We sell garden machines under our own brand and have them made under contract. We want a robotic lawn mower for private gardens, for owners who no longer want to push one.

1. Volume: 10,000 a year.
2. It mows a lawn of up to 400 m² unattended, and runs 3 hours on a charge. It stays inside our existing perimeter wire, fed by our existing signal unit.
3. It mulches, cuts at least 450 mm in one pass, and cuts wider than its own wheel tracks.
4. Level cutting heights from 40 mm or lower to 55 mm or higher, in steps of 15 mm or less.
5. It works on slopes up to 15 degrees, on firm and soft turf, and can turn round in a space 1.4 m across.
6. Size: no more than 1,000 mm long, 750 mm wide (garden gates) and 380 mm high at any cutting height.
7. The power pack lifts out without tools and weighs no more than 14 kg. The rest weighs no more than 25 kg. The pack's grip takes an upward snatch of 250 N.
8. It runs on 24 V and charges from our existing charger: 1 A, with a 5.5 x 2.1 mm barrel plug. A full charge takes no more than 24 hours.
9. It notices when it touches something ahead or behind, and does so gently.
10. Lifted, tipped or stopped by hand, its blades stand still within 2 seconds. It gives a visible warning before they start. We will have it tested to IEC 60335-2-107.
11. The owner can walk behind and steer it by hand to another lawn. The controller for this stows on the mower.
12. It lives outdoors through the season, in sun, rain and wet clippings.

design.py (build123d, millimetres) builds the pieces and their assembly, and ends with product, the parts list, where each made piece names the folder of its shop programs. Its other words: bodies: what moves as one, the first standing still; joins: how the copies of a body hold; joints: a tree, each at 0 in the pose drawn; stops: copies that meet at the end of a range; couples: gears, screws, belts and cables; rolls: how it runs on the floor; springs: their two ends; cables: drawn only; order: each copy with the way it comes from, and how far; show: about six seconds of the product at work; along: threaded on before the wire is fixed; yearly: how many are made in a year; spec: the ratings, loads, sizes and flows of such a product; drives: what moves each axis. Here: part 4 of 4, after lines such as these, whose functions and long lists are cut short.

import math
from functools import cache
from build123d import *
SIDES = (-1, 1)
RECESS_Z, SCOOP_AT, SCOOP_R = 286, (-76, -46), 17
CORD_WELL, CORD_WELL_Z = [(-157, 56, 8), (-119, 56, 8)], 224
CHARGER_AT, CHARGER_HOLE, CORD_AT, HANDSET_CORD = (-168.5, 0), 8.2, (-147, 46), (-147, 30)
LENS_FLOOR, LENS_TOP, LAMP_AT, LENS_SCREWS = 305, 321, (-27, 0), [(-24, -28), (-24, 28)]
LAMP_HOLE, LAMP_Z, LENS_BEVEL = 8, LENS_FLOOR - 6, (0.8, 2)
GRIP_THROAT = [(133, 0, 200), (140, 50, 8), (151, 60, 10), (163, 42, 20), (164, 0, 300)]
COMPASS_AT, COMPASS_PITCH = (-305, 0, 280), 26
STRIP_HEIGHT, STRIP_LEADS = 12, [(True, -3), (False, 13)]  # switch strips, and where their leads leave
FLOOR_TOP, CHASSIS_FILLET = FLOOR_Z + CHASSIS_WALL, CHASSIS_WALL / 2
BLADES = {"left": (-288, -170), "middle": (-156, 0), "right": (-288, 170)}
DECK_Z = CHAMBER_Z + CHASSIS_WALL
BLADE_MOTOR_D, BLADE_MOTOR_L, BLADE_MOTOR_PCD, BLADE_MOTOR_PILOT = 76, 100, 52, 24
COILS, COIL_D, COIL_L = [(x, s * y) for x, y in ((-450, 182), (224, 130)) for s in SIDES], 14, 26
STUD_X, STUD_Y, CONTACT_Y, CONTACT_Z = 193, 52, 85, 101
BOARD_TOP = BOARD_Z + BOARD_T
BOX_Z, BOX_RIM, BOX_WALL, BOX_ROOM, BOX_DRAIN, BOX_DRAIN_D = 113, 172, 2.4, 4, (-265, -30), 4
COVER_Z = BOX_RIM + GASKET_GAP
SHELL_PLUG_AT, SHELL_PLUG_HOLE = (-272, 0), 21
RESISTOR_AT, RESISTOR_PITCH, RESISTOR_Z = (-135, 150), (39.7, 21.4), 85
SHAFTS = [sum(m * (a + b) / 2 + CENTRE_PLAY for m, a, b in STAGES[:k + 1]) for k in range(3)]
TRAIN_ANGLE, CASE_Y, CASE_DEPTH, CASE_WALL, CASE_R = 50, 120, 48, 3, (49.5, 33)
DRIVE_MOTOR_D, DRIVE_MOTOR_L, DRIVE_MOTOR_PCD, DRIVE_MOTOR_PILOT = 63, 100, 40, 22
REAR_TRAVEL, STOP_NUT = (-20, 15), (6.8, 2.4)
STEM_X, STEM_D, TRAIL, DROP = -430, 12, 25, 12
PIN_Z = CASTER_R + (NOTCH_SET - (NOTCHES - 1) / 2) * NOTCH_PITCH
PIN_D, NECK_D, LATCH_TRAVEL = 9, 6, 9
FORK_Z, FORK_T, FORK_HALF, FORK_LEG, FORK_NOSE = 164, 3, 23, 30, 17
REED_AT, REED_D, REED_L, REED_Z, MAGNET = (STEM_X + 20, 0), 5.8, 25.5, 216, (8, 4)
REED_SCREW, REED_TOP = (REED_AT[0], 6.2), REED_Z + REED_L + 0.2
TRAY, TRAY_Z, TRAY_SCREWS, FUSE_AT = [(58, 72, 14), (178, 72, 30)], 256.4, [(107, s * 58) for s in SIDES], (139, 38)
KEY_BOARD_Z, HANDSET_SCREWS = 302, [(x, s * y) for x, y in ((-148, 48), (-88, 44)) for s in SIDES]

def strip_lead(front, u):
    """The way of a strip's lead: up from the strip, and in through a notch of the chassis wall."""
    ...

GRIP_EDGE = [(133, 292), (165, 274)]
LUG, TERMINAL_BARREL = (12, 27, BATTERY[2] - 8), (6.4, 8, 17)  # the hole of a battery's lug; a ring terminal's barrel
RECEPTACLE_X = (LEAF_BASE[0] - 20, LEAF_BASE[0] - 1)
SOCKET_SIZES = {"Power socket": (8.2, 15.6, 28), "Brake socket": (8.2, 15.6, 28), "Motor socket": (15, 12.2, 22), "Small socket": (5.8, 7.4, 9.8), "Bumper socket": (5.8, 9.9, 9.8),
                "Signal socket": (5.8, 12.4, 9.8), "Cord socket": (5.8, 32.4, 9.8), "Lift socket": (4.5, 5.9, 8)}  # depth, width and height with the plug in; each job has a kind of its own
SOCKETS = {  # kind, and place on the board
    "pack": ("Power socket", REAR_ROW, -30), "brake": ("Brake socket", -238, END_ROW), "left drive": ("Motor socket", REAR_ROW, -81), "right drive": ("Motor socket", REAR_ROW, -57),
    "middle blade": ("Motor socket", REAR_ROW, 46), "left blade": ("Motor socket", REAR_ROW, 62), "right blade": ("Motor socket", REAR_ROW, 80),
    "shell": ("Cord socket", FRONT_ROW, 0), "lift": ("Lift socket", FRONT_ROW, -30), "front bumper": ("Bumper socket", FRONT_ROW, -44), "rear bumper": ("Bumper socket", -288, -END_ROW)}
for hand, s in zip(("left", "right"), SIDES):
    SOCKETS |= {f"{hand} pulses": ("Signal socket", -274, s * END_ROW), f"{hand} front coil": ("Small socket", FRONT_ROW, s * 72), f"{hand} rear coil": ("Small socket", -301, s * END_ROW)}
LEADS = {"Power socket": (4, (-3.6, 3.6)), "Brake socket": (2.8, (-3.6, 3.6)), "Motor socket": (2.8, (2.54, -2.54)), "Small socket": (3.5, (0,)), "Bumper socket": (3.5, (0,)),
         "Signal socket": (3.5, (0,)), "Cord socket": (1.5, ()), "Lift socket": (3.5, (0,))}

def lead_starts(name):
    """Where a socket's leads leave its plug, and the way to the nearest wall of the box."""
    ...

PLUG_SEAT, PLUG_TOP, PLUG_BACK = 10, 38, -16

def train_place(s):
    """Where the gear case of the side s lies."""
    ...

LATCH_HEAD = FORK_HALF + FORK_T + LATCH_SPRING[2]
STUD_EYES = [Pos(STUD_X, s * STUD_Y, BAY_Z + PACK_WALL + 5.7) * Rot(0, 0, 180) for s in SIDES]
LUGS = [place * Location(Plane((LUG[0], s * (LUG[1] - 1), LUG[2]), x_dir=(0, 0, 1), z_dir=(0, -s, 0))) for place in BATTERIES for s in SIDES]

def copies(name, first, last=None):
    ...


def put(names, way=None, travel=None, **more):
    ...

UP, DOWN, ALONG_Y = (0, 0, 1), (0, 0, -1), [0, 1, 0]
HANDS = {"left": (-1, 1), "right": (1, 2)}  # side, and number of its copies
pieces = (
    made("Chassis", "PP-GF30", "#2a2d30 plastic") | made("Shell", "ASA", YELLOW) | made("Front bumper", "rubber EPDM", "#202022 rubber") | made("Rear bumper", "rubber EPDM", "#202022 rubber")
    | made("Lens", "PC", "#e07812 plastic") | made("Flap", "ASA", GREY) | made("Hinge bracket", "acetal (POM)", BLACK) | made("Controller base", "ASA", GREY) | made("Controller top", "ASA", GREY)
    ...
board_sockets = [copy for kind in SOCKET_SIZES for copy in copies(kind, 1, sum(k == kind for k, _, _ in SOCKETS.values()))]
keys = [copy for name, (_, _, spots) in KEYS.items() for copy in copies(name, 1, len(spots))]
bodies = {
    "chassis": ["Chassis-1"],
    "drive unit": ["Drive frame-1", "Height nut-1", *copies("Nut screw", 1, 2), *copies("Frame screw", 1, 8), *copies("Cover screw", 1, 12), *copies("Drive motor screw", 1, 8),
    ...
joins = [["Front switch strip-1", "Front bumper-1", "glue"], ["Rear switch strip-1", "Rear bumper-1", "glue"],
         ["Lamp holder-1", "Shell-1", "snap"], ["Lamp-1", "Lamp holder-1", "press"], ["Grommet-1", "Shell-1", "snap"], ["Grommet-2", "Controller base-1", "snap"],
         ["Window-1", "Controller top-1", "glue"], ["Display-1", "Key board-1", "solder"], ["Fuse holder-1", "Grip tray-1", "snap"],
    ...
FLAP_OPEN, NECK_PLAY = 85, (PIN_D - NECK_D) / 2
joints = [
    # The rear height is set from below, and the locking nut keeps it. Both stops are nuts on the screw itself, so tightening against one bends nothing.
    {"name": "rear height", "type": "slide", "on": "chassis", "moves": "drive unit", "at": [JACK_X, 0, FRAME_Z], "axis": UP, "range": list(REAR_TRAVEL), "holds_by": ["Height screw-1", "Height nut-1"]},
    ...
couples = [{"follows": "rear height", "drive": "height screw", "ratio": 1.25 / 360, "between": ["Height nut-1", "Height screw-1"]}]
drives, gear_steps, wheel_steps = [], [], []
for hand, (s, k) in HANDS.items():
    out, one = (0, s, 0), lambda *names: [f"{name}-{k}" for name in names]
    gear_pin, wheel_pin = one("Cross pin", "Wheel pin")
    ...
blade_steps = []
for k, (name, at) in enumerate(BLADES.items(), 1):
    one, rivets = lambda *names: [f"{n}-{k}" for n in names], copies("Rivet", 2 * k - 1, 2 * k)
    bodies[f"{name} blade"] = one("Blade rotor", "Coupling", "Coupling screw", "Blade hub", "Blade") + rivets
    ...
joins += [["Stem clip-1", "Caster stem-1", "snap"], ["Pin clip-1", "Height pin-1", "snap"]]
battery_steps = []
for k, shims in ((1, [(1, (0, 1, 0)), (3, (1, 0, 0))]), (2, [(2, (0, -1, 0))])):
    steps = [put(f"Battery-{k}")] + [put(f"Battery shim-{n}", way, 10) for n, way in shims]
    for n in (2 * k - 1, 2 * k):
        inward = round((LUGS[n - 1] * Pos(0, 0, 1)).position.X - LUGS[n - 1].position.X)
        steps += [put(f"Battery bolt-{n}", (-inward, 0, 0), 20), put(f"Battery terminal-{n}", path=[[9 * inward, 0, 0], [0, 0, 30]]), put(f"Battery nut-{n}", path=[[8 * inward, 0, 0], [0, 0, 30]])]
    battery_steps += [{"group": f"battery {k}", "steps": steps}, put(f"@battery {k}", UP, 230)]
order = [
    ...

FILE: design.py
    put("@caster", DOWN, 200), put("Stem clip-1", path=[[-16, 0, 0], [0, 0, 80]]), put("Lift switch-1", UP, 80), put("Switch washer-1", UP, 40), put("Switch screw-1", UP, 60),
    put(copies("Contact spring", 1, 2), UP, 200), put(copies("Contact screw", 1, 2), UP, 200), *(put(f"Receptacle-{k}", path=[[0, 10 * s, 0], [0, 0, 200]]) for s, k in HANDS.values()),
    put(copies("Wire coil", 1, 4), UP, 220), put(copies("Coil screw", 1, 4), UP, 220),
    # The limp strips are bent into their channels by hand
    {"group": "front bumper", "steps": [put("Front bumper-1"), put("Front switch strip-1", in_place="threaded")]}, put("@front bumper", UP, 250),
    {"group": "rear bumper", "steps": [put("Rear bumper-1"), put("Rear switch strip-1", in_place="threaded")]}, put("@rear bumper", UP, 210),
    # All leads of the chassis are plugged in from above before the box is closed. Those of the shell share one plug, which goes on outside it.
    put("Board box-1", UP, 170), put(copies("Box screw", 1, 4), UP, 180),
    {"group": "main board", "steps": [put("Main board-1"), put(board_sockets, UP, 20)]}, put("@main board", UP, 170), put(copies("Board screw", 1, 6), UP, 180),
    {"group": "board cover", "steps": [put("Board cover-1"), put("Box gasket-1", DOWN, 10), put("Shell socket-1", UP, 25)]}, put("@board cover", UP, 130), put(copies("Box cover screw", 1, 6), UP, 130),
    put("Shell plug-1", UP, 110),
    {"group": "shell", "steps": [
        put("Shell-1"), put("Lamp holder-1", UP, 25), put("Lamp-1", DOWN, 200), put("Lens-1", UP, 25), put(copies("Lens screw", 1, 2), DOWN, 210), put("Compass-1", DOWN, 160), put(copies("Compass screw", 1, 2), DOWN, 170),
        put("Charger socket-1", UP, 55), put("Socket nut-1", DOWN, 180), put("Socket cap-1", UP, 45), put("Grommet-1", DOWN, 110),
        {"group": "controller", "steps": [
            put("Controller top-1"), put("Window-1", UP, 10), put(keys[0], DOWN, 25), put(keys[1:], DOWN, 25),
            {"group": "key board", "steps": [put("Key board-1"), put("Display-1", UP, 10)]}, put("@key board", DOWN, 25),
            {"group": "controller base", "steps": [put("Controller base-1"), put("Grommet-2", UP, 25)]}, put("@controller base", DOWN, 15), put(copies("Controller screw", 1, 4), DOWN, 35)]},
        put("@controller", UP, 45),
        {"group": "flap", "steps": [put("Flap-1"), put("Hinge bracket-1", DOWN, 20), put("Hinge pin-1", (0, -1, 0), 50), put("Hinge pin-2", (0, 1, 0), 50)]}, put("@flap", UP, 45), put(copies("Bracket screw", 1, 2), DOWN, 200)]},
    put("@shell", UP, 200), put(copies("Shell screw", 1, 6), DOWN, 240), *wheel_steps,
    {"group": "power pack", "steps": [
        put("Pack case-1"), put(copies("Pack contact", 1, 2), DOWN, 55), put(copies("Contact washer", 1, 2), UP, 200), put(copies("Contact nut", 1, 2), UP, 200),
        *battery_steps, put(copies("Stud terminal", 1, 2), UP, 200), put(copies("Terminal nut", 1, 2), UP, 200),
        {"group": "lid", "steps": [put("Pack lid-1"), {"group": "tray", "steps": [put("Grip tray-1"), put("Fuse holder-1", UP, 55), put(copies("Battery pad", 1, 3), DOWN, 10)]}, put("@tray", DOWN, 60),
                                   put(copies("Tray screw", 1, 2), DOWN, 50)]}, put("@lid", UP, 60), put(copies("Pack screw", 1, 4), DOWN, 230)]},
    put("@power pack", UP, 260), *blade_steps,
]


def lead(d, finish, *corners):
    """A cable along corners (x, y, z), rounded to 3.5 diameters; the name of a body among them holds the corners after it."""
    body, spots = "chassis", []
    for corner in corners:
        if isinstance(corner, str):
            body = corner
        else:
            spots.append((body, Vector(corner)))
    ways = [(b - a).normalized() for (_, a), (_, b) in zip(spots, spots[1:])]
    through = [(*spots[0], ways[0])]
    for (body, at), before, after in zip(spots[1:], ways, ways[1:]):
        reach = max(3.5 * d * math.tan(math.radians(before.get_angle(after)) / 2), 1.5 * d)
        through += [(body, at - before * reach, before), (body, at + after * reach, after)]
    through.append((*spots[-1], ways[-1]))
    kept = [p for p, q in zip(through, through[1:] + [None]) if q is None or p is through[0] or (q[1] - p[1]).dot(p[2]) > 1]
    kept = kept[:1] + [p for p in kept[1:] if (p[1] - kept[0][1]).length > 2]
    return {"d": d, "finish": finish, "through": [[body, [round(v, 1) for v in at], [round(v, 3) for v in way]] for body, at, way in kept]}


def plug(name, pole=0, out=29):
    """A lead's first corners: up from its plug on the main board, and out through its seat in the rim of the box."""
    starts, way = lead_starts(name)
    over = Vector(starts[pole].X, starts[pole].Y, BOX_RIM - LEADS[SOCKETS[name][0]][0] / 2 - 0.1)
    return [tuple(starts[pole]), tuple(over), tuple(over + way * out)]


def pair(*corners):
    """Two thin cores side by side."""
    return [lead(1.8, colour, *[(x + 0.8 * pole, y + 0.8 * pole, z) for x, y, z in corners]) for pole, colour in ((-1, "white rubber"), (1, "brown rubber"))]


def rise(corners, z):
    return corners + [(*corners[-1][:2], z)]


def loop(k):
    """The first corners of the shell's lead k: a loop from the shell's plug, long enough to reach it under the raised shell."""
    (x, y), z, gap = SHELL_PLUG_AT, COVER_Z + BOX_WALL + PLUG_TOP, 4 * (k - 1.5)
    return [(x + gap, y, z), (x + gap, y, 240 + gap), (x + gap, -110, 240 + gap), (-325 - gap, -110, 240 + gap), (-325 - gap, 80, 240 + gap)]


# Electrics
#   24 V, 30 A: two 12 V batteries in series through the pack's fuse, by two studs and leaf springs and two 4 mm2 leads to the main board.
#     The charger socket feeds this rail with 1 A through a fuse, a switch that the processor opens when the pack is full, and a diode.
#   24 V behind the blades' relay, 23 A at most: three motors, 7.6 A rated and tripped at 12 A; a MOSFET, shunt and flywheel diode each, by a 1.5 mm2 pair.
#     At rest the relay lays them on the brake resistor (1.5 mm2 pair): 48 A at first, 135 J, and the blades stand within 2 s.
#   24 V behind the wheels' relay, 12.4 A at most: two motors, 4.2 A rated and held to 6.2 A; a full bridge each, by a 1.5 mm2 pair. At rest the relay shorts them.
#   A latch holds each relay, and only the start key sets it. The stop key, a broken or unplugged cord, the charger and the watchdog's reset clear both;
#     so do the lift switch and the tilt switch on the board. The processor reads every switch, rest contact and rail, and the tilt from the compass.
#   5 V, 1 A, from a step-down module: processor, latch, amplifiers, buzzer and lamp; and, switched off in sleep, both pulse sensors and the compass (four cores each) and the controller (seven cores, coiled).
#   Inputs, two cores each: four wire coils to the amplifiers; two switch strips with end resistors to the processor's converter; the lift switch to both latches.
#     The stop key is a break contact on a core of its own, and the start key has one too.
#   The four leads of the shell end in one plug on the cover of the box; a flat cable runs from there to the board.
POLES = tuple(enumerate(("black rubber", "red rubber")))
SENSOR, MOTOR_TOP = "grey rubber", DECK_Z + BLADE_MOTOR_L
MOTOR_AT = (train_place(1) * Pos(SHAFTS[2], 0)).position
BARRELS = [tuple((place * Pos(TERMINAL_BARREL[2], 0, TERMINAL_BARREL[0] / 2)).position) for place in LUGS]
EYE_X, EYE_Z, PACK_LEAD_Z, FUSE_Z = STUD_X - TERMINAL_BARREL[1] - 1.5, STUD_EYES[0].position.Z + TERMINAL_BARREL[2] - TERMINAL_BARREL[1], 272, TRAY_Z - 4
to_leaf = lambda s: [(-70, s * 110, 88), (163, s * 110, 88), (163, s * 142, CONTACT_Z + 0.6), (STUD_X, s * 142, CONTACT_Z + 0.6), (STUD_X, s * (CONTACT_Y - RECEPTACLE_X[0]), CONTACT_Z + 0.6)]
to_stud = lambda s: [(EYE_X, s * STUD_Y, PACK_LEAD_Z - 4), (EYE_X, s * STUD_Y, EYE_Z)]
to_fuse = lambda s: [(BARRELS[1][0], FUSE_AT[1] + 5 * s, FUSE_Z), (FUSE_AT[0] - 10.8, FUSE_AT[1] + 5 * s, FUSE_Z)]
cables = [
    lead(4, "black rubber", *plug("pack", 0), (-187, -76, 128), (-130, -110, 116), (-102, -110, 110), *to_leaf(-1)),
    lead(4, "red rubber", *plug("pack", 1), (-187, -62, 122), (-102, -62, 114), (-102, 110, 114), *to_leaf(1)),
    lead(4, "black rubber", "power pack", *rise([BARRELS[0]], PACK_LEAD_Z), (BARRELS[3][0], BARRELS[0][1], PACK_LEAD_Z), *to_stud(-1)),
    lead(4, "red rubber", "power pack", *rise([BARRELS[3]], PACK_LEAD_Z), *to_stud(1)),
    lead(4, "blue rubber", "power pack", *rise([BARRELS[1]], PACK_LEAD_Z), (BARRELS[1][0], -25, PACK_LEAD_Z), (BARRELS[1][0], 5, FUSE_Z), *to_fuse(-1)),
    lead(4, "blue rubber", "power pack", *rise([BARRELS[2]], PACK_LEAD_Z), (90, BARRELS[2][1], PACK_LEAD_Z), (62, BARRELS[2][1], FUSE_Z), (BARRELS[1][0], BARRELS[2][1], FUSE_Z), *to_fuse(1)),
    lead(1.5, SENSOR, *rise([(*SOCKETS["shell"][1:], BOARD_TOP + SOCKET_SIZES["Cord socket"][2])], 163), (-300, 70, 163), (-284, 70, 148), *rise([(*SHELL_PLUG_AT, 148)], COVER_Z + BOX_WALL + PLUG_BACK)),
    *pair(*loop(1), (-200, 50, 245), (*CHARGER_AT, 245), (*CHARGER_AT, RECESS_Z - 13)),
    *pair(*loop(2), (-215, 68, 277), (-70, 68, 277), (*LAMP_AT, 277), (*LAMP_AT, LAMP_Z - 4)),
    lead(3.5, SENSOR, *loop(3), (-345, 80, 268), (-345, 0, COMPASS_AT[2] - 4.5), (COMPASS_AT[0] - 9, 0, COMPASS_AT[2] - 4.5)),
    *pair(*rise(plug("lift"), REED_TOP + 14), (REED_AT[0], -0.5, REED_TOP + 14), (REED_AT[0], -0.5, REED_Z + REED_L)),
    *pair(*plug("front bumper"), (-350, -200, 130), *strip_lead(*STRIP_LEADS[0])[::-1]),
    *pair(*plug("rear bumper", out=25), (-262, -118, 148), (-190, -114, 132), (-120, -114, 78), (208, -114, 78), (212, -104, 130), *strip_lead(*STRIP_LEADS[1])[::-1]),
]
for hand, (s, k) in HANDS.items():
    front, rear, motor_end = COILS[k - 1], COILS[k + 1], s * (CASE_Y - DRIVE_MOTOR_L)
    cables += [
        *pair(*plug(f"{hand} front coil", out=38), (-385, s * 160, 125), (*front, 125), (*front, FLOOR_TOP + COIL_L)),
        *pair(*plug(f"{hand} rear coil", out=26), (-272, s * 119, 140), (-190, s * 117, 125), (-120, s * 116, 83), (175, s * 116, 83), (205, rear[1], 83), (205, rear[1], 116), (*rear, 116), (*rear, FLOOR_TOP + COIL_L)),
        lead(3.5, SENSOR, *plug(f"{hand} pulses"), (-200, s * 122, 190), "drive unit", (-112, s * 70, 178), (-102, s * 6, 178), (MOTOR_AT.X, s * 6, MOTOR_AT.Z - 8), (MOTOR_AT.X, motor_end, MOTOR_AT.Z - 8)),
    ]
    for pole, colour in POLES:
        x, y, slope = BLADES[hand][0] + 6 * pole - 3, BLADES[hand][1] - s * 20, math.radians(50 + 8 * s)
        start, terminal = plug(f"{hand} drive", pole, 66), motor_end + s * (3 + 6 * pole)
        off_motor = lambda reach, y: (MOTOR_AT.X - reach * math.cos(slope), y, MOTOR_AT.Z - reach * math.sin(slope))
        cables += [lead(2.8, colour, *rise(plug(f"{hand} blade", pole, 30), MOTOR_TOP + 14), (x, y, MOTOR_TOP + 14), (x, y, MOTOR_TOP)),
                   lead(2.8, colour, *start, "drive unit", off_motor(42 - 4 * pole, start[0][1]), off_motor(42 - 4 * pole, terminal), off_motor(DRIVE_MOTOR_D / 2 - 8, terminal))]
for pole, colour in POLES:
    x, y, tag = BLADES["middle"][0] - 14, 17 - 6 * pole, (RESISTOR_AT[0] + 35 * SIDES[pole], RESISTOR_AT[1])
    cables += [lead(2.8, colour, *rise(plug("middle blade", pole, 30), MOTOR_TOP + 12), (x, y, MOTOR_TOP + 12), (x, y, MOTOR_TOP)),
               lead(2.8, colour, *plug("brake", pole, 34 - 6 * pole), (*tag, 125), (*tag, RESISTOR_Z + 8.5))]

# The controller's cord, 2.9 m of it, lies in the well as a coil that is folded back on itself; the hand that steers from behind is 1 m away.
COIL_R, COIL_PITCH = 11.5, 4.2
cord = lead(4, "black rubber", *loop(0), (-175, 108, 230), (CORD_AT[0], 92, 203), (*CORD_AT, 203), (*CORD_AT, CORD_WELL_Z + 4))
for y0, y1, z in ((CORD_AT[1], -CORD_AT[1], CORD_WELL_Z + 17), (-CORD_AT[1], HANDSET_CORD[1], RECESS_Z - 17)):
    quarters = 4 * round(abs(y1 - y0) / COIL_PITCH)
    for k in range(quarters + 1):
        c, s, held = math.cos(k * math.pi / 2), math.sin(k * math.pi / 2), "controller" if y1 > y0 and k > quarters - 2 else "chassis"
        cord["through"].append([held, [round(v, 1) for v in (CORD_AT[0] + COIL_R * (1 - c), y0 + (y1 - y0) * k / quarters, z + COIL_R * s)], [round(s), math.copysign(0.06, y1 - y0) * (0 < k < quarters), round(c)]])
cord["through"].append(["controller", [*HANDSET_CORD, KEY_BOARD_Z], list(UP)])
cables.append(cord)

cutting = lambda turns: {f"{name} blade": 360 * turns for name in BLADES}
product = {
    "name": "Robotic lawn mower",
    "yearly": 10000,
    "pieces": pieces,
    "bodies": bodies,
    "joins": joins,
    "joints": joints,
    "couples": couples,
    "drives": drives,
    "stops": [{"joint": "rear height", "at": REAR_TRAVEL[0], "between": ["Drive frame-1", "Stop nut-1"]}, {"joint": "rear height", "at": REAR_TRAVEL[1], "between": ["Height nut-1", "Stop nut-2"]},
              {"joint": "height latch", "at": 0, "between": ["Pin clip-1", "Caster fork-1"]}, {"joint": "height latch", "at": LATCH_TRAVEL, "between": ["Height pin-1", "Caster fork-1"]},
              {"joint": "flap", "at": FLAP_OPEN, "between": ["Flap-1", "Hinge bracket-1"]}],
    "springs": [{"copy": "Latch spring-1", "from": ["caster fork", [STEM_X + TRAIL, FORK_HALF + FORK_T, PIN_Z]], "to": ["height pin", [STEM_X + TRAIL, LATCH_HEAD, PIN_Z]]}],
    "rolls": {"along": [-1, 0, 0], "wheels": [["left wheel", "Tyre-1"], ["right wheel", "Tyre-2"], ["caster wheel", "Caster wheel-1"]]},
    "cables": cables,
    "order": order,
    "show": [{"move": cutting(2), "seconds": 1}, {"move": {"roll": 1000, **cutting(12)}, "seconds": 2.5, "steady": True}, {"move": {"roll": 500, "caster.turn": 180, **cutting(18)}, "seconds": 1.5},
             {"move": {"flap": FLAP_OPEN, "power pack": 120}, "seconds": 1}],
    "spec": {"size": [890, 665, 315], "grams": 36700, "volts": 24, "run_hours": 3,
             "loads": [{"on": "Pack lid-1", "newtons": 250, "way": UP, "at": [GRIP_THROAT[0][0], 0, GRIP_EDGE[0][1]]},  # the pack, snatched up by its grip
                       {"joint": "left wheel", "newton_metres": 22}]},
}
